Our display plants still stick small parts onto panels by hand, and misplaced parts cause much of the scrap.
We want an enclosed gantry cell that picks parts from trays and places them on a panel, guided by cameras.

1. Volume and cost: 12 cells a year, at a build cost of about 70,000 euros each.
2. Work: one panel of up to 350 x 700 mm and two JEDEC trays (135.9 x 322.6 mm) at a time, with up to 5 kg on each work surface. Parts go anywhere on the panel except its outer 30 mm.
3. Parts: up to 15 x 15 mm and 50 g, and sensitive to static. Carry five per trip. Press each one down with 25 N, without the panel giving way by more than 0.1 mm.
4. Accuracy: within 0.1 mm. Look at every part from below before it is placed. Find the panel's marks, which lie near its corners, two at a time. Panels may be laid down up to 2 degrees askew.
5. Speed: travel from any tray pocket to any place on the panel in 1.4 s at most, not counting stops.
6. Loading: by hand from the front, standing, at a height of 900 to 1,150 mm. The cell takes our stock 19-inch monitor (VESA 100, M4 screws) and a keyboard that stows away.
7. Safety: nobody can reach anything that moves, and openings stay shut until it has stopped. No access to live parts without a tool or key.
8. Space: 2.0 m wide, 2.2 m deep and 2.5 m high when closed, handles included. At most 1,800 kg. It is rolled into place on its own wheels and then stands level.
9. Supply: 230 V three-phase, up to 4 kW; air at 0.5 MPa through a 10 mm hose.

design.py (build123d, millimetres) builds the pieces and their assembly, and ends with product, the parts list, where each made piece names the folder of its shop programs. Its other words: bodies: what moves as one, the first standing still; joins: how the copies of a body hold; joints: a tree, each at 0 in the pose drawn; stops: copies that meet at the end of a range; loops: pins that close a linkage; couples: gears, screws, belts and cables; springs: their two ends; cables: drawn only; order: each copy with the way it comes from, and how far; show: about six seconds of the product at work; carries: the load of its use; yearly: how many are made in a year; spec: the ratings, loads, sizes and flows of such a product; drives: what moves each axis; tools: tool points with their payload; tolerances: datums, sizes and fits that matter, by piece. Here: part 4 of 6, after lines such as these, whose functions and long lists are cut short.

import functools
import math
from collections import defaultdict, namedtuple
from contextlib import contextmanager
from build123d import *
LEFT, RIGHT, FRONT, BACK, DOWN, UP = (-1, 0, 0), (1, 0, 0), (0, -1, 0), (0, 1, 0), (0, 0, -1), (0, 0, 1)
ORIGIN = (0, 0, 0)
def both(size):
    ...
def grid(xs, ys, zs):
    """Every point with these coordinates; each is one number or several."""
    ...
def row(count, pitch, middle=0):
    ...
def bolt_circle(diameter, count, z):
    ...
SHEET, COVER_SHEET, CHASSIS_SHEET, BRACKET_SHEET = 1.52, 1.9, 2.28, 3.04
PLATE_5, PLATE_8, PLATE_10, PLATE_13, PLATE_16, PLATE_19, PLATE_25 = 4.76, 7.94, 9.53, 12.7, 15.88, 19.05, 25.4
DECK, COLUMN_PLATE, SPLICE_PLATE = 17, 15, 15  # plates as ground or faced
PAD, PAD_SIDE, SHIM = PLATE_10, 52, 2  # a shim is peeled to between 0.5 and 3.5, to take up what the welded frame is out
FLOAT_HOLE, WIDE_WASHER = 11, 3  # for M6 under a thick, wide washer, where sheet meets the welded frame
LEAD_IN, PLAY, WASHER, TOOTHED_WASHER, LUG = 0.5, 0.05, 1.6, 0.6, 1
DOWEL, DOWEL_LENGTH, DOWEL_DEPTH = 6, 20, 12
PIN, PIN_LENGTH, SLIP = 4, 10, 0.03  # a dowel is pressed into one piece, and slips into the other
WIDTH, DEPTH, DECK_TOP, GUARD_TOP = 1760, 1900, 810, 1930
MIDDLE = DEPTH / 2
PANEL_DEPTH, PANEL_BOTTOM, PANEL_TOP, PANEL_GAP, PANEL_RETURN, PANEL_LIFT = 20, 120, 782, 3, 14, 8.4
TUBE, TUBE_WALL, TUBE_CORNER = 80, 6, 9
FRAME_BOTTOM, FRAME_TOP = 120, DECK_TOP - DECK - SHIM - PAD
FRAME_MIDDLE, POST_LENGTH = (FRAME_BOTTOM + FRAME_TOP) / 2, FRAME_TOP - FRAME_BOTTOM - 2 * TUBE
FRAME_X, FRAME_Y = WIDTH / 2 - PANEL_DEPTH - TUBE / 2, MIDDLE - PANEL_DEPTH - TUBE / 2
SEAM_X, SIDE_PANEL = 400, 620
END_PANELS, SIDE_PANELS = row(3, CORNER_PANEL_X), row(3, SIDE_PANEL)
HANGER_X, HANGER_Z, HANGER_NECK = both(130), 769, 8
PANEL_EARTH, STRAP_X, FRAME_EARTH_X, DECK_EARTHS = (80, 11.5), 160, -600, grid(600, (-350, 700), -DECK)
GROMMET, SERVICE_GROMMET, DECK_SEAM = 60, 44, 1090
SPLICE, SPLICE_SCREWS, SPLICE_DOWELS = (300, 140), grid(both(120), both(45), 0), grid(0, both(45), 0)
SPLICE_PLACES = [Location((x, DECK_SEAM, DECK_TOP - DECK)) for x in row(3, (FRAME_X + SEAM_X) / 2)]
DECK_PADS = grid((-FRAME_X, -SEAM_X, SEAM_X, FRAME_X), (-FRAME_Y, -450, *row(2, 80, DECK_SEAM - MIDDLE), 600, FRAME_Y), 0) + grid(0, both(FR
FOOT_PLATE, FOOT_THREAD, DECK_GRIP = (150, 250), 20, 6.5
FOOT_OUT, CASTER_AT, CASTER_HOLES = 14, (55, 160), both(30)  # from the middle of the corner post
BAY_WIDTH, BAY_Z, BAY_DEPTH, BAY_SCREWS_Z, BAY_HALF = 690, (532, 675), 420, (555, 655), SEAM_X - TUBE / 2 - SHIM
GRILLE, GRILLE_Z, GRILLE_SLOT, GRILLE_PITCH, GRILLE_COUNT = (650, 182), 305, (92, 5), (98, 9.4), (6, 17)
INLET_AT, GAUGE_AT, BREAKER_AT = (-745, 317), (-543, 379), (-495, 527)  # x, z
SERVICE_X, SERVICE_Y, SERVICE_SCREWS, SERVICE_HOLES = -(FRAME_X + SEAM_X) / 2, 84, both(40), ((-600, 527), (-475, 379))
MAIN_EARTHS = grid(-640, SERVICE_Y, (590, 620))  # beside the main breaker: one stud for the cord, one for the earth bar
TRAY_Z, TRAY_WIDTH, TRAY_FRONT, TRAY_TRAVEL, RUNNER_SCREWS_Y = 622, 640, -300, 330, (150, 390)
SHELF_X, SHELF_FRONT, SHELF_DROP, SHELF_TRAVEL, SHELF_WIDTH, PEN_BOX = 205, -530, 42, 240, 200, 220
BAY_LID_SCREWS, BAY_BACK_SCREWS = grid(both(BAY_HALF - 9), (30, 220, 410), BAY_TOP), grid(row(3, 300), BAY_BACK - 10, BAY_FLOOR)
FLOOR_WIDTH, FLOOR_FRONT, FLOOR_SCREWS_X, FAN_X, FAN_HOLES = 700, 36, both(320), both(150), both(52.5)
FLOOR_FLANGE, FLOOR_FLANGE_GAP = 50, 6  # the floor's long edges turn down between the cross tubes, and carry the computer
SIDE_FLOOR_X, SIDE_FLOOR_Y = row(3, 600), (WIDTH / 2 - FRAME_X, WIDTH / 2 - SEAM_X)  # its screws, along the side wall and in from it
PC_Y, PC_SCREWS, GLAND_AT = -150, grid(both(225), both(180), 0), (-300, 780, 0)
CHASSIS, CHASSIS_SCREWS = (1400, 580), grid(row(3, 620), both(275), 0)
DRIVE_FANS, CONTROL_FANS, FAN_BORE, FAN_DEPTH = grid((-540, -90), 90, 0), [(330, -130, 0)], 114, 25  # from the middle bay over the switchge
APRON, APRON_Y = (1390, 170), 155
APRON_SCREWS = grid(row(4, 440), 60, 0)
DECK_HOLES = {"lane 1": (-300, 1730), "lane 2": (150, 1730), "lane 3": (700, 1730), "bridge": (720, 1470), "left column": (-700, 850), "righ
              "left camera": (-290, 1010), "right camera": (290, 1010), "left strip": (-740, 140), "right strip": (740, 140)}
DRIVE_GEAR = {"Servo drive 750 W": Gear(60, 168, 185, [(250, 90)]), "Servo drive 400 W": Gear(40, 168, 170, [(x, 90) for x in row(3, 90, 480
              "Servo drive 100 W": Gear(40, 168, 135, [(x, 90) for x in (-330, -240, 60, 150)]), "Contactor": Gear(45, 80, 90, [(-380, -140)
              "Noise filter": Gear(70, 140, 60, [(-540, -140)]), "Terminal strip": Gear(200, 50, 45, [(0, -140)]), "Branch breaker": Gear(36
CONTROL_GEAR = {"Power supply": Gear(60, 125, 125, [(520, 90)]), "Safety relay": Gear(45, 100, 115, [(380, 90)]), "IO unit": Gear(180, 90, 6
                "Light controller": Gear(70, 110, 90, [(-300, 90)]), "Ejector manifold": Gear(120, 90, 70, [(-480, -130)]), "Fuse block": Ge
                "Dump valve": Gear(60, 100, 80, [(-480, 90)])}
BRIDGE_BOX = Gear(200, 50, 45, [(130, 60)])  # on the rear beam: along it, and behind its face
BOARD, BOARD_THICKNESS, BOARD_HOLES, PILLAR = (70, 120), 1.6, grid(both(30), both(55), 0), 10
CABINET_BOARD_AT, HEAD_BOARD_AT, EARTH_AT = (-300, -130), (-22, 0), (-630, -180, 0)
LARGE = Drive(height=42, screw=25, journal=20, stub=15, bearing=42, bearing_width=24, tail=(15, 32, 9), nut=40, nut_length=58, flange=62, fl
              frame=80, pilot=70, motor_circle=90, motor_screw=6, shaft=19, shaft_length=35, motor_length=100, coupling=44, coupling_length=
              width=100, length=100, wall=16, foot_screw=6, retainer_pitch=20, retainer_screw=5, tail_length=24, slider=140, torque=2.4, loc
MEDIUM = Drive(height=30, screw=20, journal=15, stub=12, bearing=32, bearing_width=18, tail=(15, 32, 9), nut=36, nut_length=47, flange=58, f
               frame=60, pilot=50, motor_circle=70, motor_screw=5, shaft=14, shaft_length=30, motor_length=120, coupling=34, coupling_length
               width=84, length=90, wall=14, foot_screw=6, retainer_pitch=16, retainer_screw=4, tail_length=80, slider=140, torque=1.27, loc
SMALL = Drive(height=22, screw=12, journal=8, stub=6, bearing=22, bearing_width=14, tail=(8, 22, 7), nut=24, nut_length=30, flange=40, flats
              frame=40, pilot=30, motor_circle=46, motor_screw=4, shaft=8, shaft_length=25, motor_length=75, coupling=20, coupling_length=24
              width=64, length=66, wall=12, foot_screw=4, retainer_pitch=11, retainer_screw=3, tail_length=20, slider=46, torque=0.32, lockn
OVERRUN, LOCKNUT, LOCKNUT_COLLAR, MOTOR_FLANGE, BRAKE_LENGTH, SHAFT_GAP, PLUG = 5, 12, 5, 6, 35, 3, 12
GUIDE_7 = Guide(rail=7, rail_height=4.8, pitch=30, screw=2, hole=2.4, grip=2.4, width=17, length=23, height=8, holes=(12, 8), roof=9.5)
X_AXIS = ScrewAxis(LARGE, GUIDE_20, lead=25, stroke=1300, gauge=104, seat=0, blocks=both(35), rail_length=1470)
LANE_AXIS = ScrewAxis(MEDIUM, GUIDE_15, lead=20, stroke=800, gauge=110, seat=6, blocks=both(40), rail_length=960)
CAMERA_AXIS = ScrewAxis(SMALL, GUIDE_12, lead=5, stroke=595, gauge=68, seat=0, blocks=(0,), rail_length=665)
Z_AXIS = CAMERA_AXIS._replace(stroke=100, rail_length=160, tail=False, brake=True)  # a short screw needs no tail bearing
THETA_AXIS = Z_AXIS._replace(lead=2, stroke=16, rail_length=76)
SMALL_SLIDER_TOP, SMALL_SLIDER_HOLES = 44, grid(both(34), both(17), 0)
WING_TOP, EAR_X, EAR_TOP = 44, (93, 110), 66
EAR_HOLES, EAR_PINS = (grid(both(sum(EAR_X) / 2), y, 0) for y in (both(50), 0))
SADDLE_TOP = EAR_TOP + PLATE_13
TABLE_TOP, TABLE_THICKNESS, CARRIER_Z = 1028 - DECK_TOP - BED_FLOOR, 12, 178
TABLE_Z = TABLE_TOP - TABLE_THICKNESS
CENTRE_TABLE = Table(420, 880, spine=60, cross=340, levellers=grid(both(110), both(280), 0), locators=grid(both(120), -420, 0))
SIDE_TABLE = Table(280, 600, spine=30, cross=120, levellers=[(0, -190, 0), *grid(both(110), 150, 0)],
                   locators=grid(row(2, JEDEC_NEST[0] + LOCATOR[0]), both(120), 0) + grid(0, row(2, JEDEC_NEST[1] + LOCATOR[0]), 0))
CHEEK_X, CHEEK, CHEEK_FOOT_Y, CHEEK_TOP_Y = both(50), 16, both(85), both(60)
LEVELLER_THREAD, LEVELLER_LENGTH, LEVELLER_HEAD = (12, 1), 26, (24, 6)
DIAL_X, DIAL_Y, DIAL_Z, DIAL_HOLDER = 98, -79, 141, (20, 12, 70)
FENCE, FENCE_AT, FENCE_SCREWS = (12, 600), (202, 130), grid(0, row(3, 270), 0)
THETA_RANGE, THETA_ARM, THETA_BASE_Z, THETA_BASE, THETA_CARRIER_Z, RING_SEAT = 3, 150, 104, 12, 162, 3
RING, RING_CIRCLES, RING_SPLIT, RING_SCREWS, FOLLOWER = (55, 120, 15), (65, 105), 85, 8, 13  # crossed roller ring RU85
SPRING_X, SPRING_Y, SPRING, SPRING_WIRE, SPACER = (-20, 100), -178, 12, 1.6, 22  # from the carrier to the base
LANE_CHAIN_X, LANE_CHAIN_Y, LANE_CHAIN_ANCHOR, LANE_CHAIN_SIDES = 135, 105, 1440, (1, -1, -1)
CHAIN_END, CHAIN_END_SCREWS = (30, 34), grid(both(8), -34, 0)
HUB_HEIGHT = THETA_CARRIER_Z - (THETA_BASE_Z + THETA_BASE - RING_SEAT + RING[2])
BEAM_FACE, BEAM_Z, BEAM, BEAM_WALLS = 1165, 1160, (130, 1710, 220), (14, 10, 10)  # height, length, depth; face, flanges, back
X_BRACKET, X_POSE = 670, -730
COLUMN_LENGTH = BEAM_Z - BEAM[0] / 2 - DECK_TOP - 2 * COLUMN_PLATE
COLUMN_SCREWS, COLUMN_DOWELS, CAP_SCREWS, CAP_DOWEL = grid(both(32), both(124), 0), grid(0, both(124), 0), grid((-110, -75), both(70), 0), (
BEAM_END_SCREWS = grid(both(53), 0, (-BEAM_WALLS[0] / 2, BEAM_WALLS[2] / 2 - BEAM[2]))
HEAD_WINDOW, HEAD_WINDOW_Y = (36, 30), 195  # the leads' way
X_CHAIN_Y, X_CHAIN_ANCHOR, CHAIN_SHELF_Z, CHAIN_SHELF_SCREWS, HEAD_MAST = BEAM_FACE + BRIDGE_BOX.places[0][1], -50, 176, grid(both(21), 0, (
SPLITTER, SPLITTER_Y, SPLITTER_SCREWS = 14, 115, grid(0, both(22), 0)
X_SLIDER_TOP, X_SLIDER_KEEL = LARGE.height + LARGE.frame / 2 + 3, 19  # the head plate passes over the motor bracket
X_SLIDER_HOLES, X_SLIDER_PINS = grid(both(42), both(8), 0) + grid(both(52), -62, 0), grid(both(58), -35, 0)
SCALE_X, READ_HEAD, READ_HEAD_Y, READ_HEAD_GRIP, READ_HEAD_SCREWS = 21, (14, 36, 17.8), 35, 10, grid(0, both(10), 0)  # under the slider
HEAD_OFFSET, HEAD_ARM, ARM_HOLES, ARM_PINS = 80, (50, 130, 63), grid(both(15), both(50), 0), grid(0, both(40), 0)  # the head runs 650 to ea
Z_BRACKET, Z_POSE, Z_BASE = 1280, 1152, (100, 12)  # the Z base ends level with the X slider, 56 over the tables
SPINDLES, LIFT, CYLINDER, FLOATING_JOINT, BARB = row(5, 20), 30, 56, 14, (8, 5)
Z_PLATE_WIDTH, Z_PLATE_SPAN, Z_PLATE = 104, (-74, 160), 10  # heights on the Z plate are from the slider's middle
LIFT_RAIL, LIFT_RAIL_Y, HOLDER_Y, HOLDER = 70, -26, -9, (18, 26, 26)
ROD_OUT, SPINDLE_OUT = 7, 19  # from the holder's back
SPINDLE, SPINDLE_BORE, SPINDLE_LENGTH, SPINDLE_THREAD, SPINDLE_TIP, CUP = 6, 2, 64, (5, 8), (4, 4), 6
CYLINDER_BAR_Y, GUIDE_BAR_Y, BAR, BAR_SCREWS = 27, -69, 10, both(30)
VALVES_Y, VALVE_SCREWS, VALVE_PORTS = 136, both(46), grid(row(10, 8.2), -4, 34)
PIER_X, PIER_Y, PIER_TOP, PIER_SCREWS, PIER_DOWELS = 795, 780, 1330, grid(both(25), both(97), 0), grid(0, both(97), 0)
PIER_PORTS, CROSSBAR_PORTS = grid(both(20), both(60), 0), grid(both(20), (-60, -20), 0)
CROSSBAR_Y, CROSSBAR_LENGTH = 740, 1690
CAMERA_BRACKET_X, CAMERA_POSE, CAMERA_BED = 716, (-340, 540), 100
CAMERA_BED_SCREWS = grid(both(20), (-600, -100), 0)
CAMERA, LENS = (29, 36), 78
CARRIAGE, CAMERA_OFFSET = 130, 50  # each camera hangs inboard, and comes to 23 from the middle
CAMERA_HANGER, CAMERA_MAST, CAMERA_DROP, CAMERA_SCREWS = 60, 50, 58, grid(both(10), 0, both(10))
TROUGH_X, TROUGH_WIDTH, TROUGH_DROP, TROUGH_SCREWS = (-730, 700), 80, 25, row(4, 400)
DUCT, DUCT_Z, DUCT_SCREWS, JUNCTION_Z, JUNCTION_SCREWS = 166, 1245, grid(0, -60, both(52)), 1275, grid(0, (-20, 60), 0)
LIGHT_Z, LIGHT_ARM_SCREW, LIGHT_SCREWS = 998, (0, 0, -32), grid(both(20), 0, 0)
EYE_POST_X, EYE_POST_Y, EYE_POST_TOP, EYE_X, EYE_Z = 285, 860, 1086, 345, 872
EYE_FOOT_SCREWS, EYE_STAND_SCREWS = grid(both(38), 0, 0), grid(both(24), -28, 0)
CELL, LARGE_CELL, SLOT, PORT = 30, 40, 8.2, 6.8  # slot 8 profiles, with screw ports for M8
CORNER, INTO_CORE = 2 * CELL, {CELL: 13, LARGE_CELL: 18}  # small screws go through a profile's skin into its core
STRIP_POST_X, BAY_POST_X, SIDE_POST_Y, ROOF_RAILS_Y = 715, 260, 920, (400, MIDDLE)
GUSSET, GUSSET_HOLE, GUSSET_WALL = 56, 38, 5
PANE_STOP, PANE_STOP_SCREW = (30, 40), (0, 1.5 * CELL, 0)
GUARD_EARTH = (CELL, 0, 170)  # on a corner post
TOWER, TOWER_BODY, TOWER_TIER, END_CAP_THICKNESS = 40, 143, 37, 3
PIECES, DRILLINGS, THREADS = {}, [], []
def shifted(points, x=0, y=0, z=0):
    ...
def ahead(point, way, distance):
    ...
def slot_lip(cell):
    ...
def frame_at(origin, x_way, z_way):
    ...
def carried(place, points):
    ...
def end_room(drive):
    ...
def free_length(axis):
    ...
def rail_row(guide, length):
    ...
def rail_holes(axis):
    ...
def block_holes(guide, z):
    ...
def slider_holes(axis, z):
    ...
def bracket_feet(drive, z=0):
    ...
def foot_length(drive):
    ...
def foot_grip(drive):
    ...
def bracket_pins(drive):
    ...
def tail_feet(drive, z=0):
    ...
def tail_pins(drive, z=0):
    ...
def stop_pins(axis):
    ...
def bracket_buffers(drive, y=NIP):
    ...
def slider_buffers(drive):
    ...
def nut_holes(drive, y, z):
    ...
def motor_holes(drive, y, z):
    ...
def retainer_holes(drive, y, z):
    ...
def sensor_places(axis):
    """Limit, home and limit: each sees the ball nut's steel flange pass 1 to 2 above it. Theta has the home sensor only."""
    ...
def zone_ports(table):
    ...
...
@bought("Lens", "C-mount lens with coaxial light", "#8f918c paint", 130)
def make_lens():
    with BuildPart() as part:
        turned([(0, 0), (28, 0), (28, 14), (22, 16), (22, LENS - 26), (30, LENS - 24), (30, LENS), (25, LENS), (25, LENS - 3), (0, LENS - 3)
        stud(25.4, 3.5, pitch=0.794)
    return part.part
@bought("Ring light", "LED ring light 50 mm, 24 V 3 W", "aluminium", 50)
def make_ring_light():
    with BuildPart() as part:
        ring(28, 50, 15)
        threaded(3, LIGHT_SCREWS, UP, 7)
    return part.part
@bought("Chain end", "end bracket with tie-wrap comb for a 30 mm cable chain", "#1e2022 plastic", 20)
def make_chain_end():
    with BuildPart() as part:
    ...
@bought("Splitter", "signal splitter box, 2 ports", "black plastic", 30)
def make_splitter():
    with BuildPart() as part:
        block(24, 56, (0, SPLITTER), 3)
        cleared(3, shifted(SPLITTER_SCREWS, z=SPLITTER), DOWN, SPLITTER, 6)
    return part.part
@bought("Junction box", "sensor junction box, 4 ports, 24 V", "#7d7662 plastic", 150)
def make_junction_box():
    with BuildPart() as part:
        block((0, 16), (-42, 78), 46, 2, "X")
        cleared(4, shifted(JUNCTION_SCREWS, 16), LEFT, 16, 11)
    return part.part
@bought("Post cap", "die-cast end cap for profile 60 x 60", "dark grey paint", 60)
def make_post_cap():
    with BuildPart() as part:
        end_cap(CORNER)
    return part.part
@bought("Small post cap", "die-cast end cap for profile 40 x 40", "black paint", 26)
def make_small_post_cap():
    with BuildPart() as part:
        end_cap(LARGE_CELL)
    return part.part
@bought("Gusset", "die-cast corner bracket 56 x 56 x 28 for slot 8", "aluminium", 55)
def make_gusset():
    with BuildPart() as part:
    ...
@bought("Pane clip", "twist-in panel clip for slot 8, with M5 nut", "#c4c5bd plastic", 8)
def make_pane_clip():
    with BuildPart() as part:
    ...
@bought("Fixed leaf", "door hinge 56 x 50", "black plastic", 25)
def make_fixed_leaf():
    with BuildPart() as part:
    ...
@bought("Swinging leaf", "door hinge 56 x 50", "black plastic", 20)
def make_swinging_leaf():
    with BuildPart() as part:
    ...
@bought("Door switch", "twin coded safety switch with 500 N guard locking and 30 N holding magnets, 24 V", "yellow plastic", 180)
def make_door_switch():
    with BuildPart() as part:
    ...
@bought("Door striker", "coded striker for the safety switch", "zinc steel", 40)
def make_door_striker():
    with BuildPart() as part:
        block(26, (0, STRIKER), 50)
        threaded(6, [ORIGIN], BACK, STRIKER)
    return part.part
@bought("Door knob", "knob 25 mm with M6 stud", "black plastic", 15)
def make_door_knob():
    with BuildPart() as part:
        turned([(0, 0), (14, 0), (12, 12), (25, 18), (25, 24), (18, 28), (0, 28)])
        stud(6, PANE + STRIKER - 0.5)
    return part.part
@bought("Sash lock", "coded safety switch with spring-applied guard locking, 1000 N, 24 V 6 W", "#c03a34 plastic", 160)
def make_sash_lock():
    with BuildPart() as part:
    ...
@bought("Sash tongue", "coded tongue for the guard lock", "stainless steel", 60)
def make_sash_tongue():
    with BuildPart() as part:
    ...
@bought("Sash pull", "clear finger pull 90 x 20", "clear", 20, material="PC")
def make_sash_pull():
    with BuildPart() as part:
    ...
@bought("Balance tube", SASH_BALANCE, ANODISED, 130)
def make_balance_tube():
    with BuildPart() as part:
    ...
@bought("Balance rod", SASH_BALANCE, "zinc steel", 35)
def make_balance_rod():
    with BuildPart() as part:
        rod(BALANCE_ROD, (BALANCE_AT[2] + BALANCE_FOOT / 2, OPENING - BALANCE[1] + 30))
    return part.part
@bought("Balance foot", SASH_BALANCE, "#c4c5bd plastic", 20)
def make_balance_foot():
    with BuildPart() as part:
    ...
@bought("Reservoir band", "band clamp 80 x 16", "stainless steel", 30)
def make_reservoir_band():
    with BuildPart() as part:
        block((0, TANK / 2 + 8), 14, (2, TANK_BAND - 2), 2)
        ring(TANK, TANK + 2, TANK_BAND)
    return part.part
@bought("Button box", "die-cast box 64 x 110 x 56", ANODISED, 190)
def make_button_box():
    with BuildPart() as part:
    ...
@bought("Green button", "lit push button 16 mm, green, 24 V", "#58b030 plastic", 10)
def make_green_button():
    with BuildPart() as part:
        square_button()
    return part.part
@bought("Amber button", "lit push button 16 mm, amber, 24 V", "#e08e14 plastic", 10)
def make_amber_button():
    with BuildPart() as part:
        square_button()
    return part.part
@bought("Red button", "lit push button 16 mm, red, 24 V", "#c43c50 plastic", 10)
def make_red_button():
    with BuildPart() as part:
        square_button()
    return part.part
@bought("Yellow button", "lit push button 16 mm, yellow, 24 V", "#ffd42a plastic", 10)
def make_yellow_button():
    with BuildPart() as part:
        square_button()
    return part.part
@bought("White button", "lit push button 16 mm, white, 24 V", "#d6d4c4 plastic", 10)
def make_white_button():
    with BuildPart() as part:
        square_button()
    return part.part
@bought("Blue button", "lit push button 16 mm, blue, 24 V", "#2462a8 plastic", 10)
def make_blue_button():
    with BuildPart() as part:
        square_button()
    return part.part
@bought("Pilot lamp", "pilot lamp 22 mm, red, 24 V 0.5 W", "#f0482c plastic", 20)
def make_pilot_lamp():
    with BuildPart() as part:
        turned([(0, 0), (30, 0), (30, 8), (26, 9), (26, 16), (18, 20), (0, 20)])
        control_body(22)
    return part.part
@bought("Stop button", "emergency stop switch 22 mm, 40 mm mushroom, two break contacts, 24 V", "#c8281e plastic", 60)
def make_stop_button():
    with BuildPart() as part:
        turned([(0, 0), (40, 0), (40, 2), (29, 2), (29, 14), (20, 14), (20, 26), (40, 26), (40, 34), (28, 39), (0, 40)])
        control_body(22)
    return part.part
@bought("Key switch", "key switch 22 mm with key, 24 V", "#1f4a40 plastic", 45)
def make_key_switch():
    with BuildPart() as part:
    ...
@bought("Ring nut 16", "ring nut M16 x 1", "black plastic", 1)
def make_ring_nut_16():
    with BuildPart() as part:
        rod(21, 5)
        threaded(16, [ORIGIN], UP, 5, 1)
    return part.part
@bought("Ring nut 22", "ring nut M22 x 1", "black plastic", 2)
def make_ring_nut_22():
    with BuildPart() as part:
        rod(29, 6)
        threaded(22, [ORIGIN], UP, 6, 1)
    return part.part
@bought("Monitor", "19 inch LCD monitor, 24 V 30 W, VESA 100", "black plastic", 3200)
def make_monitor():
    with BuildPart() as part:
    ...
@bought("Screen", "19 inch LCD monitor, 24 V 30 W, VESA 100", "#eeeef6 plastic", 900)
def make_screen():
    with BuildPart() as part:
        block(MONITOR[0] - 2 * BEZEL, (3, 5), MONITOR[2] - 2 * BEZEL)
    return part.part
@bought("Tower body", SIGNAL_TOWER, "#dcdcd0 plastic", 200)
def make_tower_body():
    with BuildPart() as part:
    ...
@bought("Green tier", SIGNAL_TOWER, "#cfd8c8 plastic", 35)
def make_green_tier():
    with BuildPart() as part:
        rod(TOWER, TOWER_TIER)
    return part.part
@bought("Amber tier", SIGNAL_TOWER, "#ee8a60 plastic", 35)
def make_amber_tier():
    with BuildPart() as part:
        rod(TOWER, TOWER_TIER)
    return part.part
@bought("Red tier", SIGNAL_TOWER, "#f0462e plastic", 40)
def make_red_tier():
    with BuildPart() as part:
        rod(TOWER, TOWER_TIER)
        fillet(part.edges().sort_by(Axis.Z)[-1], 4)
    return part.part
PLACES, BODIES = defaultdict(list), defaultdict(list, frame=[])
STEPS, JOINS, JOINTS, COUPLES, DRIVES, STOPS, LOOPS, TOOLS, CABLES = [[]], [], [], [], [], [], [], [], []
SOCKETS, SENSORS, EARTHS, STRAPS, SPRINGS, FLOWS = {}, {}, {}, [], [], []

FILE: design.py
class Site:
    """A frame of reference on a body. Points, ways and turns are given in it."""

    def __init__(self, place=Location(ORIGIN), body="frame"):
        self.place, self.body = place, body

    def at(self, x=0, y=0, z=0, turn=ORIGIN):
        return self.inside(Location((x, y, z), turn))

    def inside(self, place):
        return Site(self.place * place, self.body)

    def on(self, body):
        return Site(self.place, body)

    def toward(self, point, way):
        return self.inside(Plane(point, z_dir=way).location)

    def point(self, point=ORIGIN):
        return [round(v, 3) for v in carried(self.place, [point])[0]]

    def way(self, way):
        start, end = carried(self.place, [ORIGIN, way])
        return [round(b - a, 6) for a, b in zip(start, end)]

    def copy(self, name):
        PLACES[name].append(self.place)
        BODIES[self.body].append(f"{name}-{len(PLACES[name])}")
        return BODIES[self.body][-1]

    def step(self, copies, way=UP, travel=60, path=None, **more):
        move = {"path": [self.way(leg) for leg in path]} if path else {"from": self.way(way), "travel": travel}
        STEPS[-1].append({"put": copies, **move, **more})
        return copies

    def put(self, name, way=UP, travel=60, path=None):
        return self.step([self.copy(name)], way, travel, path)[0]

    def put_each(self, name, points, way=UP, travel=60):
        return self.step([self.at(*p).copy(name) for p in points], way, travel)

    def plug(self, name, points, way=UP, travel=30, then=None):
        """Round parts whose own z points the way that they come from; then lists further moves, out of a recess."""
        return self.step([self.toward(p, way).copy(name) for p in points], way, travel, then and [ahead(ORIGIN, way, travel), *then])

    def screws(self, size, length, points, way=UP, head="Cap", travel=None, then=None):
        name = f"{head} screw M{size}x{length}"
        PIECES[name] = {"bought": f"{'ISO4762' if head == 'Cap' else 'ISO7380'} M{size}x{length}", "finish": "stainless steel"}
        return self.plug(name, points, way, travel or length + 2, then)

    def washered_screws(self, length, points, way=UP, travel=None):
        self.plug("Wide washer", points, way, travel or 10)
        self.screws(6, length, [ahead(p, way, WIDE_WASHER) for p in points], way, "Button", travel)

    def pins(self, points, holder, travel=15):
        """Small dowels, pressed half their length into the piece below."""
        join("press", self.put_each("Small dowel", shifted(points, z=-PIN_LENGTH / 2), travel=travel), holder)

    def slot_nuts(self, points, way, along, cell=CELL, name="Slot nut", then=None):
        """Hammer nuts go in through the slot at these points of a profile's face, and lock by a quarter turn."""
        for p in points:
            nut = self.inside(frame_at(ahead(p, way, -slot_lip(cell) * (name == "Slot nut")), Vector(way).cross(Vector(along)), way))
            self.step([nut.copy(name)], way, 20, then and [ahead(ORIGIN, way, 20), *then], turn={"at": nut.point(), "axis": nut.way(UP), "angle": 90})
        return BODIES[self.body][-len(points):]

    @contextmanager
    def group(self, name, way=UP, travel=100, path=None):
        STEPS.append([])
        yield self
        steps = STEPS.pop()
        STEPS[-1].append({"group": name, "steps": steps})
        self.step(["@" + name], way, travel, path)

    def joint(self, name, kind, way, **more):
        """A joint at this site, which moves a body of the same name."""
        JOINTS.append({"name": name, "type": kind, "on": self.body, "moves": name, "at": self.point(), "axis": self.way(way), **more})
        return self.on(name)


def join(kind, copies, *others):
    JOINS.extend([copy, other, kind] for copy in ([copies] if isinstance(copies, str) else copies) for other in others)


FLOOR = Site()
CHASSIS_X = SEAM_X + TUBE / 2 + CHASSIS_SHEET
DRIVE_SITE, CONTROL_SITE = (Site(frame_at((side * CHASSIS_X, MIDDLE, FRAME_MIDDLE), (0, side, 0), (side, 0, 0))) for side in (1, -1))
CHAIN_SHELF = FLOOR.on("X").at(X_POSE, BEAM_FACE - X_SLIDER_TOP, BEAM_Z + CHAIN_SHELF_Z)


def fit_earth(site, sheet=None, thickness=0):
    """A lug on a toothed washer: on a clinch stud in sheet, or under a screw of its own. Gives the site of its barrel."""
    if sheet:
        join("press", site.at(z=-thickness).put("Earth stud", DOWN, 20), sheet)
    site.put("Toothed washer", travel=20)
    lug = site.at(z=TOOTHED_WASHER)
    lug.put("Earth lug", travel=20)
    if sheet:
        lug.at(z=LUG).put("Earth nut", travel=20)
    else:
        lug.screws(5, 10, [(0, 0, LUG)])
    return lug.at(18, 0, 3)


def fit_chain_end(site, sheet=0):
    """Screwed into tapped holes, or through sheet into stop nuts."""
    site.put("Chain end", travel=80)
    site.screws(4, 12, shifted(CHAIN_END_SCREWS, z=4))
    if sheet:
        site.plug("Stop nut M4", shifted(CHAIN_END_SCREWS, z=-sheet), DOWN, 15)


def pad_site(x, y):
    """The pads on the rim turn their tapped edge outward."""
    return FLOOR.at(x, MIDDLE + y, FRAME_TOP, (0, 0, 180 * (y > 0) if abs(y) == FRAME_Y else math.copysign(90, x)))


def fit_frame():
    """MIG welded, the pads along their two plain sides; these are then tapped through a template, and it is powder coated. Shims level the deck on it."""
    inset = MIDDLE - FRAME_Y
    ends, sides = ([Site(WALLS[name].place) for name in pair] for pair in (("front", "rear"), ("right", "left")))

    def level(name, z):
        cross = [end.at(0, inset, z).put(f"{name} cross tube", travel=100) for end in ends]
        outer = [side.at(0, inset, z).put(f"{name} side tube", travel=100) for side in sides]
        inner = [side.at(0, WIDTH / 2 - SEAM_X, z).put("Inner tube", travel=100) for side in sides]
        join("weld", outer + inner, *cross)
        return cross, outer, inner

    low_cross, low_outer, _ = level("Lower", FRAME_BOTTOM + TUBE / 2)
    end_posts = [[end.at(x, inset, FRAME_MIDDLE, (0, 0, 180 * (x > 0 or x == -FRAME_X) - 90 * (abs(x) == FRAME_X))).put("Frame post") for x in (-FRAME_X, -SEAM_X, SEAM_X, FRAME_X)] for end in ends]
    side_posts = [side.put_each("Frame post", grid(both(SIDE_PANEL / 2), inset, FRAME_MIDDLE)) for side in sides]
    join("weld", FLOOR.at(SERVICE_X, SERVICE_Y, FRAME_MIDDLE).put("Service plate", BACK), *end_posts[0][:2])
    cross, outer, inner = level("Upper", FRAME_TOP - TUBE / 2)
    for posts, low, high in zip(end_posts + side_posts, low_cross + low_outer, cross + outer):
        join("weld", posts, low, high)
    for pad, (x, y, _) in zip(FLOOR.step([pad_site(x, y).copy("Deck pad") for x, y, _ in DECK_PADS]), DECK_PADS):
        join("weld", pad, cross[y > 0] if abs(y) == FRAME_Y else (outer if abs(x) == FRAME_X else inner)[x < 0])
    for end, tube in zip(ends, low_cross):
        for x, name in zip(row(3, FRAME_X), ("Left corner plate", "Middle foot plate", "Right corner plate")):
            join("weld", end.at(x, inset, FRAME_BOTTOM).put(name, DOWN), tube)
    for side in sides:
        side.at(z=FRAME_BOTTOM).put("Side floor", DOWN)
        side.washered_screws(12, grid(SIDE_FLOOR_X, SIDE_FLOOR_Y, FRAME_BOTTOM - SHEET), DOWN)
    EARTHS["Frame"] = fit_earth(ends[1].at(FRAME_EARTH_X, inset, FRAME_BOTTOM + TUBE, (0, 0, 90)))
    for end in ends:
        under = end.at(0, inset, FRAME_BOTTOM - PLATE_19)
        casters = grid(both(FRAME_X - CASTER_AT[0]), CASTER_AT[1], 0)
        under.put_each("Caster", casters, DOWN)
        under.screws(8, 20, [p for x, y, _ in casters for p in shifted(grid(CASTER_HOLES, CASTER_HOLES, -5), x, y)], DOWN)
        under.plug("Foot nut", grid(row(3, FRAME_X + FOOT_OUT), -FOOT_OUT, 0), DOWN)
        end.put_each("Levelling foot", grid(row(3, FRAME_X + FOOT_OUT), inset - FOOT_OUT, 0), DOWN, 80)
    for wall, panels in zip(ends + sides, (END_PANELS, END_PANELS, SIDE_PANELS, SIDE_PANELS)):
        wall.plug("Hanger stud", grid([x + dx for x in panels for dx in HANGER_X], PANEL_DEPTH, HANGER_Z), FRONT)
        wall.plug("Panel magnet", grid(panels, PANEL_DEPTH, FRAME_BOTTOM + TUBE / 2), FRONT)


def fit_board(site):
    site.put_each("Pillar", BOARD_HOLES, travel=20)
    site.at(z=PILLAR).put("Valve board", travel=20)
    site.screws(3, 6, shifted(BOARD_HOLES, z=PILLAR + BOARD_THICKNESS))


def fit_switchgear(site, gears, length):
    for name, gear in gears.items():
        site.put_each(name, gear.places)
    site.screws(4, length, gear_screws(gears.values(), 3))


def fit_fans(site, fans):
    site.put_each("Fan", fans)
    site.screws(4, 30, fan_screws(fans, FAN_DEPTH))


def fit_cabinet():
    floor = FLOOR.at(0, MIDDLE, FRAME_BOTTOM + TUBE)
    with floor.group("cabinet floor", path=[(0, 0, FLOOR_FLANGE + 5), (0, -DEPTH, 0)]):
        sheet = floor.put("Cabinet floor")
        join("press", floor.plug("Clinch nut M4", FAN_NUTS, FRONT) + floor.plug("Clinch nut M4", shifted(PC_SCREWS, y=PC_Y), DOWN), sheet)
    top = floor.at(z=CHASSIS_SHEET)
    top.washered_screws(12, grid(FLOOR_SCREWS_X, both(FRAME_Y), 0))
    floor.plug("Mains gland", [GLAND_AT], DOWN)
    top.plug("Gland nut", [GLAND_AT])
    for x in FAN_X:
        fit_fans(FLOOR.at(x, FLOOR_FRONT + CHASSIS_SHEET, GRILLE_Z, (-90, 0, 0)), [ORIGIN])
    top.at(y=PC_Y).put("Computer", travel=620)
    top.screws(4, 8, shifted(PC_SCREWS, 0, PC_Y, 3))
    join("press", FLOOR.plug("Service grommet", [(x, SERVICE_Y + PLATE_5, z) for x, z in SERVICE_HOLES], BACK), "Service plate-1")
    for name, point in zip(("Cord", "Main"), MAIN_EARTHS):
        EARTHS[name] = fit_earth(FLOOR.at(*point, (90, 0, 0)), "Service plate-1", PLATE_5)
    for name, (x, z) in (("Air inlet", INLET_AT), ("Regulator", GAUGE_AT), ("Main breaker", BREAKER_AT)):
        unit = FLOOR.at(x, SERVICE_Y, z, (90, 0, 0))
        unit.put(name, travel=100)
        unit.screws(4, 10, grid(0, SERVICE_SCREWS, 3))
    fit_drawer()
    for name, site, gears, fans in (("Drive plate", DRIVE_SITE, DRIVE_GEAR, DRIVE_FANS), ("Control plate", CONTROL_SITE, CONTROL_GEAR, CONTROL_FANS)):
        with site.group(name.lower(), path=[(0, 0, 20), (0, 700, 0)]):
            sheet = site.put(name)
            join("press", site.plug("Clinch nut M4", gear_screws(gears.values(), -CHASSIS_SHEET) + fan_screws(fans, -CHASSIS_SHEET), DOWN), sheet)
            EARTHS[name] = fit_earth(site.at(*EARTH_AT), sheet, CHASSIS_SHEET)
            fit_switchgear(site, gears, 8)
            fit_fans(site, fans)
            if gears is CONTROL_GEAR:
                join("press", site.plug("Clinch nut M3", shifted(BOARD_HOLES, *CABINET_BOARD_AT, -CHASSIS_SHEET), DOWN), sheet)
                fit_board(site.at(*CABINET_BOARD_AT))
        site.washered_screws(12, CHASSIS_SCREWS, travel=250)


def fit_deck():
    """The splices dowel its two plates together before the screws into the frame are tightened."""
    FLOOR.at(0, MIDDLE, FRAME_TOP + PAD).put_each("Shim", DECK_PADS)
    deck, plates = FLOOR.at(0, MIDDLE, DECK_TOP), []
    front_screws, rear_screws = (shifted(on_deck(SPLICE_PLACES, SPLICE_SCREWS[k::2]), z=DECK_GRIP - DECK) for k in range(2))
    for name, point in zip(("Front deck", "Rear deck"), DECK_EARTHS):
        with deck.group(name.lower()):
            plates.append(deck.put(name))
            EARTHS[name] = fit_earth(deck.at(*point, (180, 0, 0)))
            if name == "Front deck":
                splices = [Site(place).put("Deck splice", DOWN) for place in SPLICE_PLACES]
                for place, splice in zip(SPLICE_PLACES[::2], splices[::2]):
                    join("press", Site(place).put_each("Dowel", shifted(SPLICE_DOWELS, z=-DOWEL_LENGTH / 2)), splice)
                deck.screws(8, 20, front_screws)
    deck.screws(8, 20, rear_screws)
    deck.screws(8, 16, shifted(DECK_PADS, z=DECK_GRIP - DECK))
    dowels = shifted(deck_dowels(), z=-DOWEL_DEPTH)
    for name, points in (("Grommet", [(x, y - MIDDLE, 0) for x, y in DECK_HOLES.values()]), ("Dowel", dowels)):
        for copy, (_, y, _) in zip(deck.put_each(name, points), points):
            join("press", copy, plates[y + MIDDLE > DECK_SEAM])


def fit_drawer():
    site, half = FLOOR.at(z=TRAY_Z), BAY_HALF
    with site.group("drawer bay", FRONT, 450):
        bay = site.put("Drawer bay")
        join("press", site.plug("Clinch nut M3", shifted(BAY_LID_SCREWS, z=-SHEET), DOWN) + site.plug("Clinch nut M3", shifted(BAY_BACK_SCREWS, z=SHEET)), bay)
        site.put("Bay lid", BACK, 450)
        site.screws(3, 6, shifted(BAY_LID_SCREWS, z=SHEET), head="Button")
        site.screws(3, 6, shifted(BAY_BACK_SCREWS, z=-SHEET), DOWN, "Button")
    for side in both(1):
        points = grid(side * half, MIDDLE - FRAME_Y, BAY_SCREWS_Z)
        FLOOR.step([Site(frame_at(p, (0, 0, side), (side, 0, 0))).copy("Shim") for p in points], FRONT, 100)
        FLOOR.washered_screws(16, shifted(points, -side * SHEET), (-side, 0, 0))
    tray = site.joint("drawer", "slide", BACK, range=[0, TRAY_TRAVEL])
    shelf = tray.at(SHELF_X, SHELF_FRONT, -SHELF_DROP).joint("mouse shelf", "slide", BACK, range=[0, SHELF_TRAVEL])
    runners = [site.at(side * TRAY_WIDTH / 2, 0, -12, (0, 90 - 90 * side, 0)).copy("Drawer runner") for side in both(1)]
    site.step([*runners, tray.copy("Drawer tray"), tray.copy("Pen box lid"), shelf.copy("Mouse shelf")], FRONT, 450)
    for side in both(1):
        site.screws(5, 10, grid(side * half, RUNNER_SCREWS_Y, -12), (side, 0, 0))
    STOPS.extend({"joint": "drawer", "at": end, "between": ["Drawer tray-1", runners[0]]} for end in (0, TRAY_TRAVEL))
    STOPS.extend({"joint": "mouse shelf", "at": end, "between": ["Mouse shelf-1", "Drawer tray-1"]} for end in (0, SHELF_TRAVEL))


def fit_screw_axis(site, bed, name, kind, axis, pose, speed):
    """Rails, slider, bracket, screw, bearings, coupling, motor, buffers and sensors. Gives the slider's site."""
    drive, guide, length = axis.drive, axis.guide, free_length(axis)
    size = {LARGE: "Large", MEDIUM: "Medium", SMALL: "Small"}[drive]
    motor, tail = "Brake" if axis.brake else size, "Small tail" if drive is SMALL else "Tail"
    buffer = "Buffer" if drive is SMALL else "Large buffer"
    last = -end_room(drive) - drive.slider / 2 - pose
    slider = site.at(y=pose).joint(name, "slide", BACK, range=[last - axis.stroke, last])
    line = site.at(z=drive.height)
    shaft = line.joint(name + " screw", "hinge", BACK)

    site.put_each(kind + " rail", grid(both(axis.gauge / 2), -length / 2, axis.seat), travel=30)
    site.screws(guide.screw, 10 if drive is SMALL else 16, shifted(rail_holes(axis), z=guide.grip))
    for y in axis.blocks:
        slider.put_each(f"Block {guide.rail}", grid(both(axis.gauge / 2), y, axis.seat), BACK, guide.length - pose - y)
    sensors = site
    if drive is LARGE:
        site.put_each("Pillar", sensor_places(axis), travel=40)
        sensors = site.at(z=PILLAR)
    sensors.put_each("Sensor", sensor_places(axis), travel=40)
    sensors.screws(3, 8, shifted(sensor_places(axis), z=3), head="Button")
    if axis is X_AXIS:
        with slider.group("X slider"):
            slider.put("Large slider")
            reader = slider.at(-SCALE_X, READ_HEAD_Y, X_SLIDER_KEEL)
            reader.put("Read head", DOWN)
            reader.screws(3, 16, shifted(READ_HEAD_SCREWS, z=-READ_HEAD_GRIP), DOWN)
    else:
        slider.put(size + " slider")
    slider.screws(guide.screw, 12 if drive is MEDIUM else 16, slider_holes(axis, axis.seat + guide.height + guide.roof))

    site.pins(bracket_pins(drive), bed)
    with site.group(name + " bracket"):
        site.put(size + " motor bracket")
        inner, _ = site.step([shaft.toward(ORIGIN, BACK).copy(size + " inner ring"), line.toward(ORIGIN, BACK).copy(size + " outer ring")], FRONT, 40)
        line.put(size + " retainer", FRONT)
        line.screws(drive.retainer_screw, 10 if drive is SMALL else 12, retainer_holes(drive, -PLATE_5, 0), FRONT)
        site.plug(buffer, bracket_buffers(drive), FRONT)
    site.screws(drive.foot_screw, foot_length(drive), bracket_feet(drive, foot_grip(drive)))

    nut = slider.at(0, -drive.slider / 2, drive.height)
    pair = [shaft.copy(kind + " ball screw"), nut.copy(("Small" if axis.lead == Z_AXIS.lead else kind) + " ball nut")]
    if axis.tail:  # its bearing is pressed on at the bench, with the screw's other end on the anvil
        with site.group(name + " screw set", FRONT, length + drive.length):
            site.step(pair, FRONT)
            end = (0, 0.5 - length, 0)
            tail_ring, _ = site.step([shaft.toward(end, FRONT).copy(tail + " inner ring"), line.toward(end, FRONT).copy(tail + " outer ring")], FRONT, 80)
            join("press", tail_ring, pair[0])
    else:
        site.step(pair, FRONT, length + drive.length)
    nut.screws(drive.nut_screw, 12 if drive is SMALL else 20, nut_holes(drive, -drive.flange_length, 0), FRONT)
    shaft.at(y=drive.bearing_width).put(size + " locknut", BACK, drive.length)
    with shaft.at(y=drive.length - drive.shaft_length - SHAFT_GAP / 2).group(name + " coupling", BACK, drive.length) as hubs:
        clutch, (screw, heads) = hubs.put(size + " coupling"), clamp_screws(drive)
        hubs.screws(screw, 3 * screw, heads)
    flange = line.at(y=drive.length)
    case, armature = site.step([flange.copy(motor + " stator"), shaft.at(y=drive.length).copy(motor + " rotor")], BACK, 50)
    flange.screws(drive.motor_screw, 12 if drive is SMALL else 16, motor_holes(drive, MOTOR_FLANGE, 0), BACK)
    join("clamp", clutch, pair[0], armature)
    if axis.tail:
        slider.plug(buffer, slider_buffers(drive), FRONT)
        site.at(y=-length).put(size + " tail block", FRONT, 80)
        site.at(y=-length).pins(tail_pins(drive), bed, 80)
        site.at(y=-length).screws(drive.foot_screw, foot_length(drive), tail_feet(drive, foot_grip(drive)))
    else:
        site.plug("Stop pin", stop_pins(axis))

    COUPLES.append({"follows": shaft.body, "drive": name, "ratio": -360 / axis.lead, "between": pair, "unit": True})
    # Thrust at 90% efficiency. With the screw's inertia and the payload, the rated thrust gives 10 m/s2 in X and 7 m/s2 on the centre lane
    thrust = round(0.9 * math.tau * drive.torque * 1000 / axis.lead)
    DRIVES.append({"joint": name, "by": [case, armature], "rated": thrust, "peak": 3 * thrust, "speed": speed, "brake": axis.brake})
    SOCKETS[name] = [flange.point(p) for p in plug_places(drive, BRAKE_LENGTH * axis.brake)]
    SENSORS[name] = sensors, [y for _, y, _ in sensor_places(axis)]
    return slider


def fit_theta(site):
    """A short screw axis pushes a cam follower in the carrier's slot"""
    base = site.at(z=THETA_BASE_Z + THETA_BASE)
    bed = base.put("Theta base")
    base.screws(6, 16, grid(CHEEK_X, CHEEK_TOP_Y, 5.5 - THETA_BASE))
    pusher = fit_screw_axis(base.inside(THETA_PLACE), bed, "theta push", "Theta", THETA_AXIS, -free_length(THETA_AXIS) / 2, 26)
    pusher.plug("Cam follower", [(THETA_AXIS.gauge / 2, 0, SMALL_SLIDER_TOP)])
    base.plug("Spacer", [(SPRING_X[1], SPRING_Y, 0)])
    table = site.at(z=THETA_CARRIER_Z - HUB_HEIGHT).joint("theta", "hinge", UP, range=both(THETA_RANGE))
    seated = base.at(z=-RING_SEAT)
    seated.step([seated.copy("Theta outer ring"), seated.on("theta").copy("Theta inner ring")])
    seated.screws(5, 16, bolt_circle(RING_CIRCLES[1], RING_SCREWS, 8))
    table.put("Theta hub")
    table.at(z=HUB_HEIGHT).put("Theta carrier")
    table.screws(5, 70, bolt_circle(RING_CIRCLES[0], RING_SCREWS, HUB_HEIGHT + PLATE_25))
    # The spring pulls 65 to 92 N, three times what it takes to start the table at 2 rad/s2, so the follower has no backlash; unpowered, the brake holds it
    table.plug("Spacer", [(SPRING_X[0], SPRING_Y, HUB_HEIGHT)], DOWN, 12)
    eyes = grid(SPRING_X, SPRING_Y, (THETA_BASE_Z + THETA_BASE + THETA_CARRIER_Z) / 2)
    spring = site.at(*eyes[0]).put("Theta spring", FRONT)
    table.plug("Hanger stud", [(SPRING_X[0], SPRING_Y, HUB_HEIGHT - SPACER)], DOWN, 12)
    base.plug("Hanger stud", [(SPRING_X[1], SPRING_Y, SPACER)])
    SPRINGS.append({"copy": spring, "from": ["theta", site.point(eyes[0])], "to": [site.body, site.point(eyes[1])]})
    LOOPS.append({"between": ["theta push", "theta"], "type": "slot", "at": site.point((0, -THETA_ARM, THETA_CARRIER_Z + 5)), "axis": UP, "along": BACK})
    return site.on("theta")


def fit_lane(number, place, pose):
    site, name, centre = Site(place), f"Y{number}", number == 2
    table, bed = CENTRE_TABLE if centre else SIDE_TABLE, site.put("Lane bed")
    site.screws(6, 20, BED_SCREWS)
    slider = fit_screw_axis(site, bed, name, "Lane", LANE_AXIS, pose - place.position.Y, 800)
    site.at(z=COVER_Z).put("Lane cover")
    site.screws(4, 8, shifted(COVER_SCREWS, z=COVER_Z + COVER_SHEET), head="Button")
    slider.at(z=EAR_TOP).pins(EAR_PINS, f"Medium slider-{number}")
    with slider.group(name + " riser"):
        slider.at(z=EAR_TOP).put("Saddle")
        slider.put_each("Short cheek" if centre else "Tall cheek", grid(CHEEK_X, 0, SADDLE_TOP))
        slider.screws(6, 16, grid(CHEEK_X, CHEEK_FOOT_Y, SADDLE_TOP - 6), DOWN)
    slider.screws(6, 25, shifted(EAR_HOLES, z=SADDLE_TOP))
    fit_chain_end(Site(DECK_CHAIN_ENDS[number - 1]))
    fit_chain_end(slider.at(z=SADDLE_TOP).inside(SADDLE_CHAIN_ENDS[LANE_CHAIN_SIDES[number - 1]]))
    if centre:
        slider = fit_theta(slider)
    else:
        slider.at(z=CARRIER_Z).put("Side carrier")
        slider.screws(6, 20, grid(CHEEK_X, CHEEK_TOP_Y, CARRIER_Z + PLATE_10))
    top = slider.at(z=TABLE_Z)
    top.put_each("Levelling bush", table.levellers, travel=30)
    slider.plug("Bush nut", shifted(table.levellers, z=CARRIER_Z), DOWN, 20)
    with top.group(name + " table", travel=150):
        plate = top.put("Centre table" if centre else "Side table")
        holder = top.at(DIAL_X if number == 3 else -DIAL_X, DIAL_Y)
        holder.put("Dial holder", DOWN)
        holder.screws(5, 16, [(0, 0, 6.5)])
        holder.at(0, -DIAL_HOLDER[1] / 2, DIAL_Z - TABLE_Z).put("Dial gauge", FRONT)
        holder.screws(5, 20, [(0, DIAL_HOLDER[1] / 2, DIAL_Z - TABLE_Z)], BACK)
        top.step([top.at(*p, (0, 180, 0)).copy("Zone tee" if k else "Zone elbow") for k, p in enumerate(zone_ports(table))], DOWN, 30)
        top.plug("Locating pin", shifted(table.locators, z=TABLE_THICKNESS))
        if centre:
            fence = top.at(*FENCE_AT, TABLE_THICKNESS)
            fence.put("Fence")
            fence.screws(3, 8, shifted(FENCE_SCREWS, z=BRACKET_SHEET), head="Button")
    top.screws(6, 35, shifted(table.levellers, z=-LEVELLER_LENGTH), DOWN, travel=60)
    TOOLS.append({"on": plate, "at": top.point((0, 0, TABLE_THICKNESS)), "payload_kg": 5})


def fit_rear_bridge():
    columns = [Site(place) for place in COLUMN_PLACES]
    for name, column in zip(("left column", "right column"), columns):
        with column.group(name):
            foot, tube = column.put("Column foot"), column.at(z=COLUMN_PLATE).put("Column tube")
            join("weld", tube, foot, column.at(z=COLUMN_PLATE + COLUMN_LENGTH).put("Column cap"))  # MIG fillets
        column.screws(10, 30, shifted(COLUMN_SCREWS, z=COLUMN_PLATE))
    site = Site(X_PLACE)
    beam = site.put("Rear beam", LEFT)
    for number, column in enumerate(columns, 1):
        cap = column.at(z=COLUMN_PLATE + COLUMN_LENGTH)
        cap.screws(8, 25, CAP_SCREWS, DOWN)
        join("press", cap.at(*CAP_DOWEL).at(z=COLUMN_PLATE - DOWEL_DEPTH).put("Dowel", DOWN), f"Column cap-{number}")
    join("glue", site.at(-SCALE_X, READ_HEAD_Y - free_length(X_AXIS) / 2).put("Scale tape"), beam)
    slider = fit_screw_axis(site, beam, "X", "X", X_AXIS, X_POSE - X_BRACKET, 750)
    slider.at(z=X_SLIDER_TOP).pins(X_SLIDER_PINS, "Large slider-1")
    fit_chain_end(Site(BEAM_CHAIN_END))
    for side in both(1):
        end = site.at(y=side * (BEAM[1] + BRACKET_SHEET) / 2 - X_BRACKET)
        end.put("Beam end plate", (0, side, 0))
        end.screws(5, 12, shifted(BEAM_END_SCREWS, y=side * BRACKET_SHEET / 2), (0, side, 0), "Button")
    fit_switchgear(FLOOR.at(0, BEAM_FACE, BEAM_Z + BEAM[0] / 2), {"Bridge box": BRIDGE_BOX}, 10)


def fit_head():
    plate = FLOOR.on("X").at(X_POSE, BEAM_FACE - X_SLIDER_TOP, BEAM_Z, (90, 0, 0))
    arm = plate.at(HEAD_OFFSET, 0, PLATE_13)
    with plate.group("head"):
        back = plate.put("Head plate")
        join("press", plate.at(0, HEAD_WINDOW_Y, PLATE_13).put("Head grommet"), back)
        arm.pins(ARM_PINS, back)
        spacer = arm.put("Head arm")
        arm.screws(6, 16, shifted(ARM_HOLES, z=-6), DOWN)
        arm.at(z=HEAD_ARM[2]).pins(ARM_PINS, spacer)
        fit_spindles(arm)
    plate.screws(6, 16, [(y, x, 6) for x, y, _ in X_SLIDER_HOLES])
    CHAIN_SHELF.put("Chain shelf", BACK)
    CHAIN_SHELF.screws(4, 12, shifted(CHAIN_SHELF_SCREWS, y=BRACKET_SHEET), BACK)
    fit_chain_end(CHAIN_SHELF.inside(SHELF_CHAIN_END), BRACKET_SHEET)
    fit_board(plate.at(*HEAD_BOARD_AT, PLATE_13))
    splitter = plate.at(0, SPLITTER_Y, PLATE_13)
    splitter.put("Splitter")
    splitter.screws(3, 12, shifted(SPLITTER_SCREWS, z=6))


def fit_spindles(arm):
    base = arm.at(0, Z_BRACKET - BEAM_Z, HEAD_ARM[2] + Z_BASE[1])
    bed = base.put("Z base")
    arm.screws(6, 16, shifted(ARM_HOLES, z=HEAD_ARM[2] + 5.5))
    slider = fit_screw_axis(base, bed, "Z", "Z", Z_AXIS, Z_POSE - Z_BRACKET, 250)
    face = slider.at(z=SMALL_SLIDER_TOP + Z_PLATE)
    face.put("Z plate")
    face.screws(5, 12, shifted(SMALL_SLIDER_HOLES, z=4.5 - Z_PLATE))
    face.put_each("Lift rail", grid(SPINDLES, LIFT_RAIL_Y, 0))
    face.screws(2, 6, shifted(grid(SPINDLES, rail_row(GUIDE_7, LIFT_RAIL), GUIDE_7.grip), y=LIFT_RAIL_Y))
    lifts = [face.at(x, HOLDER_Y).joint(f"lift {k}", "slide", FRONT, range=[0, LIFT]) for k, x in enumerate(SPINDLES, 1)]
    for lift in lifts:
        lift.put("Block 7", BACK, 40)
        lift.at(z=GUIDE_7.height).put("Spindle holder")
        lift.screws(2, 12, block_holes(GUIDE_7, GUIDE_7.height + GUIDE_7.roof))
        lift.plug("Barb", [(0, 0, GUIDE_7.height + HOLDER[2])])
        lift.plug("Floating joint", [(0, HOLDER[1] / 2, GUIDE_7.height + ROD_OUT)], BACK)
    for name, y in (("Cylinder bar", CYLINDER_BAR_Y), ("Guide bar", GUIDE_BAR_Y)):
        face.at(y=y).put(name)
        face.screws(3, 20, grid(BAR_SCREWS, y, 14))
    for lift in lifts:
        nose = lift.toward((0, CYLINDER_BAR_Y + BAR / 2 - HOLDER_Y, GUIDE_7.height + ROD_OUT), BACK)
        cylinder = nose.step([nose.on("Z").copy("Lift cylinder"), nose.copy("Lift rod")], UP, 150)
        lift.on("Z").inside(frame_at((0, CYLINDER_BAR_Y + BAR / 2 + CYLINDER - HOLDER_Y, GUIDE_7.height + ROD_OUT), LEFT, BACK)).put("Barb", travel=20)
        DRIVES.append({"joint": lift.body, "by": cylinder, "rated": 30, "peak": 35, "speed": 200})
        shoulder = lift.toward((0, -HOLDER[1] / 2, GUIDE_7.height + SPINDLE_OUT), BACK)
        spindle, cup = shoulder.put("Spindle", DOWN, 62), shoulder.at(z=-SPINDLE_LENGTH).put("Suction cup", DOWN, 10)
        join("press", cup, spindle)
        TOOLS.append({"on": cup, "at": shoulder.point((0, 0, -SPINDLE_LENGTH - CUP)), "payload_kg": 0.05})
        FLOWS.append({"of": "air", "bar": 0.6, "in": shoulder.point((0, 0, 1 - SPINDLE_LENGTH)), "out": lift.point((0, 7, GUIDE_7.height + HOLDER[2] + 5)), "bore": 1.2})
    face.at(y=VALVES_Y).put("Head valves")
    face.screws(3, 16, grid(VALVE_SCREWS, VALVES_Y, 10))
    face.step([face.at(y=VALVES_Y).at(*p, (0, 0, 180)).copy("Barb") for p in VALVE_PORTS], travel=20)

def fit_camera(site, grip):
    """The camera looks along the site's z; its screws come from the front."""
    site.put("Camera", BACK)
    site.screws(3, 8 if grip < 5 else 20, shifted(CAMERA_SCREWS, y=-CAMERA[0] / 2 - grip), FRONT)
    site.at(z=CAMERA[1] / 2).put("Lens", travel=20)


def fit_end_cap(site, name):
    site.put(name)
    site.screws(8, 16, [(0, 0, END_CAP_THICKNESS)], head="Button")


def fit_deck_cameras():
    for side, post, eye in zip(("Left", "Right"), map(Site, EYE_POST_PLACES), map(Site, EYE_PLACES)):
        eye.put("Camera stand")
        eye.screws(6, 50, shifted(EYE_STAND_SCREWS, z=40))
        fit_camera(eye.at(z=EYE_Z - DECK_TOP), 16)
        with post.group(side.lower() + " camera post"):
            post.put("Camera post foot")
            post.at(z=PLATE_16).put("Camera post")
            post.screws(8, 20, [(0, 0, PLATE_16 - 7)], DOWN)
        post.screws(6, 25, shifted(EYE_FOOT_SCREWS, z=PLATE_16))
        fit_end_cap(post.at(z=EYE_POST_TOP - DECK_TOP), "Small post cap")
        arm, light = FLOOR.at(post.point()[0], EYE_POST_Y + LARGE_CELL / 2, LIGHT_Z), eye.at(z=LIGHT_Z - DECK_TOP)
        arm.slot_nuts([LIGHT_ARM_SCREW], BACK, UP, LARGE_CELL)
        with arm.group(side.lower() + " light"):
            arm.put(side + " light arm")
            light.put("Ring light")
            light.screws(3, 8, shifted(LIGHT_SCREWS, z=-BRACKET_SHEET), DOWN)
        arm.screws(6, 12, shifted([LIGHT_ARM_SCREW], y=BRACKET_SHEET), BACK)


def fit_front_bridge():
    piers = [Site(place) for place in PIER_PLACES]
    for name, pier in zip(("left pier", "right pier"), piers):
        with pier.group(name):
            pier.put("Pier foot")
            pier.at(z=PLATE_16).put("Pier")
            pier.screws(8, 20, shifted(PIER_PORTS, z=PLATE_16 - 7), DOWN)
        pier.screws(10, 30, shifted(PIER_SCREWS, z=PLATE_16))
    duct = FLOOR.at(PIER_X, PIER_Y, DUCT_Z)
    duct.put("Cable duct", FRONT)
    for side in both(1):
        duct.screws(4, 20, shifted(DUCT_SCREWS, side * (LARGE_CELL + SHEET)), (side, 0, 0), "Button")
        box = FLOOR.at(side * (PIER_X + LARGE_CELL), PIER_Y, JUNCTION_Z, (0, 90 - 90 * side, 0))
        box.put("Junction box", RIGHT)
        box.screws(4, 30, shifted(JUNCTION_SCREWS, 11), RIGHT)
    middle = PIER_TOP + LARGE_CELL / 2
    Site(frame_at((-CROSSBAR_LENGTH / 2, CROSSBAR_Y, middle), BACK, RIGHT)).put("Crossbar", BACK)
    for pier in piers:
        pier.screws(8, 40, shifted(CROSSBAR_PORTS, z=PIER_TOP - DECK_TOP + 27))
    trough = FLOOR.at(0, CROSSBAR_Y - LARGE_CELL, middle)
    trough.slot_nuts(grid(TROUGH_SCREWS, 0, 0), FRONT, RIGHT, LARGE_CELL)
    with trough.group("trough", FRONT):
        trough.put("Chain trough")
        for place in TROUGH_CHAIN_ENDS:
            fit_chain_end(trough.inside(place), SHEET)
    trough.screws(6, 10, grid(TROUGH_SCREWS, -SHEET, 0), FRONT, "Button")
    for number, (side, pose) in enumerate(zip(both(1), CAMERA_POSE), 1):
        bed = FLOOR.at(side * CAMERA_BRACKET_X, CROSSBAR_Y, PIER_TOP + LARGE_CELL + PLATE_8, (0, 0, -90 * side))
        bed.slot_nuts(shifted(CAMERA_BED_SCREWS, z=-PLATE_8), UP, BACK, LARGE_CELL)
        with bed.group(f"camera {number} axis"):
            slider = fit_screw_axis(bed, bed.put("Camera bed"), f"camera {number}", "Camera", CAMERA_AXIS, abs(pose) - CAMERA_BRACKET_X, 250)
        bed.screws(6, 12, shifted(CAMERA_BED_SCREWS, z=4 - PLATE_8), head="Button")
        carriage = slider.at(z=SMALL_SLIDER_TOP, turn=(0, 0, 90 * side))
        with carriage.group(f"camera {number} carriage", travel=200):
            carriage.put("Camera carriage")
            fit_chain_end(carriage.inside(MAST_CHAIN_END), BRACKET_SHEET)
            fit_camera(carriage.at(-side * CAMERA_OFFSET, CAMERA_HANGER + BRACKET_SHEET + CAMERA[0] / 2, -CAMERA_DROP, (0, 180, 0)), BRACKET_SHEET)
        slider.screws(5, 10, shifted(SMALL_SLIDER_HOLES, z=SMALL_SLIDER_TOP + BRACKET_SHEET))


def fit_gusset(place, on_the_deck=False):
    site = Site(place)
    site.slot_nuts([(0, 0, GUSSET_HOLE)], RIGHT, UP)
    if not on_the_deck:
        site.slot_nuts([(GUSSET_HOLE, 0, 0)], UP, RIGHT)
    site.put("Gusset", path=[(30, 0, 30)])
    outward = Vector(site.way(BACK)).dot(place.position - Vector(0, MIDDLE, 0))
    way_out = [(30, 0, 30), (10, math.copysign(60, outward), 10)]
    site.screws(6, 12, [(GUSSET_HOLE, 0, GUSSET_WALL)], then=way_out)
    site.screws(6, 12, [(GUSSET_WALL, 0, GUSSET_HOLE)], RIGHT, then=way_out)


def fit_controls(site, controls, size):
    for name, point in controls:
        site.at(*point, (90, 0, 0)).put(name, travel=40)
    site.plug(f"Ring nut {size}", shifted([point for _, point in controls], y=SHEET), BACK, 140)


def buttons(heights, x=0):
    return [(name, (x, 0, z)) for z, name in heights.items()]


def fit_guard():
    apron = FLOOR.at(0, APRON_Y, DECK_TOP)
    apron.put("Apron")
    apron.screws(4, 8, shifted(APRON_SCREWS, z=SHEET), head="Button")
    under = GUARD_TOP - CORNER
    for name, wall in WALLS.items():
        site = Site(wall.place)
        site.at(CELL - wall.half, CELL, DECK_TOP).put("Corner post")
        for x in wall.posts:
            hinged = name == "rear" and x != 0
            site.at(x, CELL / 2, DECK_TOP, (0, 0, 180 * hinged)).put("Button post" if x == BAY_POST_X else "Slim post")
    post = Site(WALLS["right"].place).at(CELL - MIDDLE, CELL, DECK_TOP)
    EARTHS["Guard"] = fit_earth(post.inside(frame_at(GUARD_EARTH, DOWN, RIGHT)))
    for place in DECK_GUSSETS:
        fit_gusset(place, True)
    for wall in WALLS.values():
        rail_site = Site(wall.place * frame_at((CORNER - wall.half, CELL, GUARD_TOP - CELL), DOWN, RIGHT))
        rail_site.put("Side rail" if wall.half == MIDDLE else "Cross rail", LEFT, 80)
    for wall in WALLS.values():
        for place in gusset_places(wall, under, DOWN):
            fit_gusset(place)
        fit_gusset(wall.place * frame_at((CORNER - wall.half, CORNER, under + CELL / 2), RIGHT, BACK))
    for y in ROOF_RAILS_Y:
        Site(frame_at((CORNER - WIDTH / 2, y, GUARD_TOP - CELL), DOWN, RIGHT)).put("Roof rail", LEFT, 80)
        for side, face, _ in grid(both(1), both(1), 0):
            fit_gusset(frame_at((side * (WIDTH / 2 - CORNER), y + face * CELL, under + CELL / 2), (-side, 0, 0), (0, face, 0)))
    for z, way in ((DECK_TOP, UP), (under, DOWN)):
        for stop in map(Site, pane_stop_places(z, way)):
            if way == DOWN:
                stop.slot_nuts([PANE_STOP_SCREW], UP, RIGHT)
            stop.put("Pane stop")
            stop.screws(6, 10, shifted([PANE_STOP_SCREW], z=BRACKET_SHEET), head="Button", then=[(0, 60, 0), ahead(ORIGIN, way, 150)])
    for wall in WALLS.values():
        top = Site(wall.place).at(CELL - wall.half, CELL, GUARD_TOP)
        if wall is WALLS["right"]:
            tiers = [top.at(z=TOWER_BODY + k * TOWER_TIER).copy(colour + " tier") for k, colour in enumerate(("Green", "Amber", "Red"))]
            top.step([top.copy("Tower body"), *tiers])
        else:
            fit_end_cap(top, "Post cap")
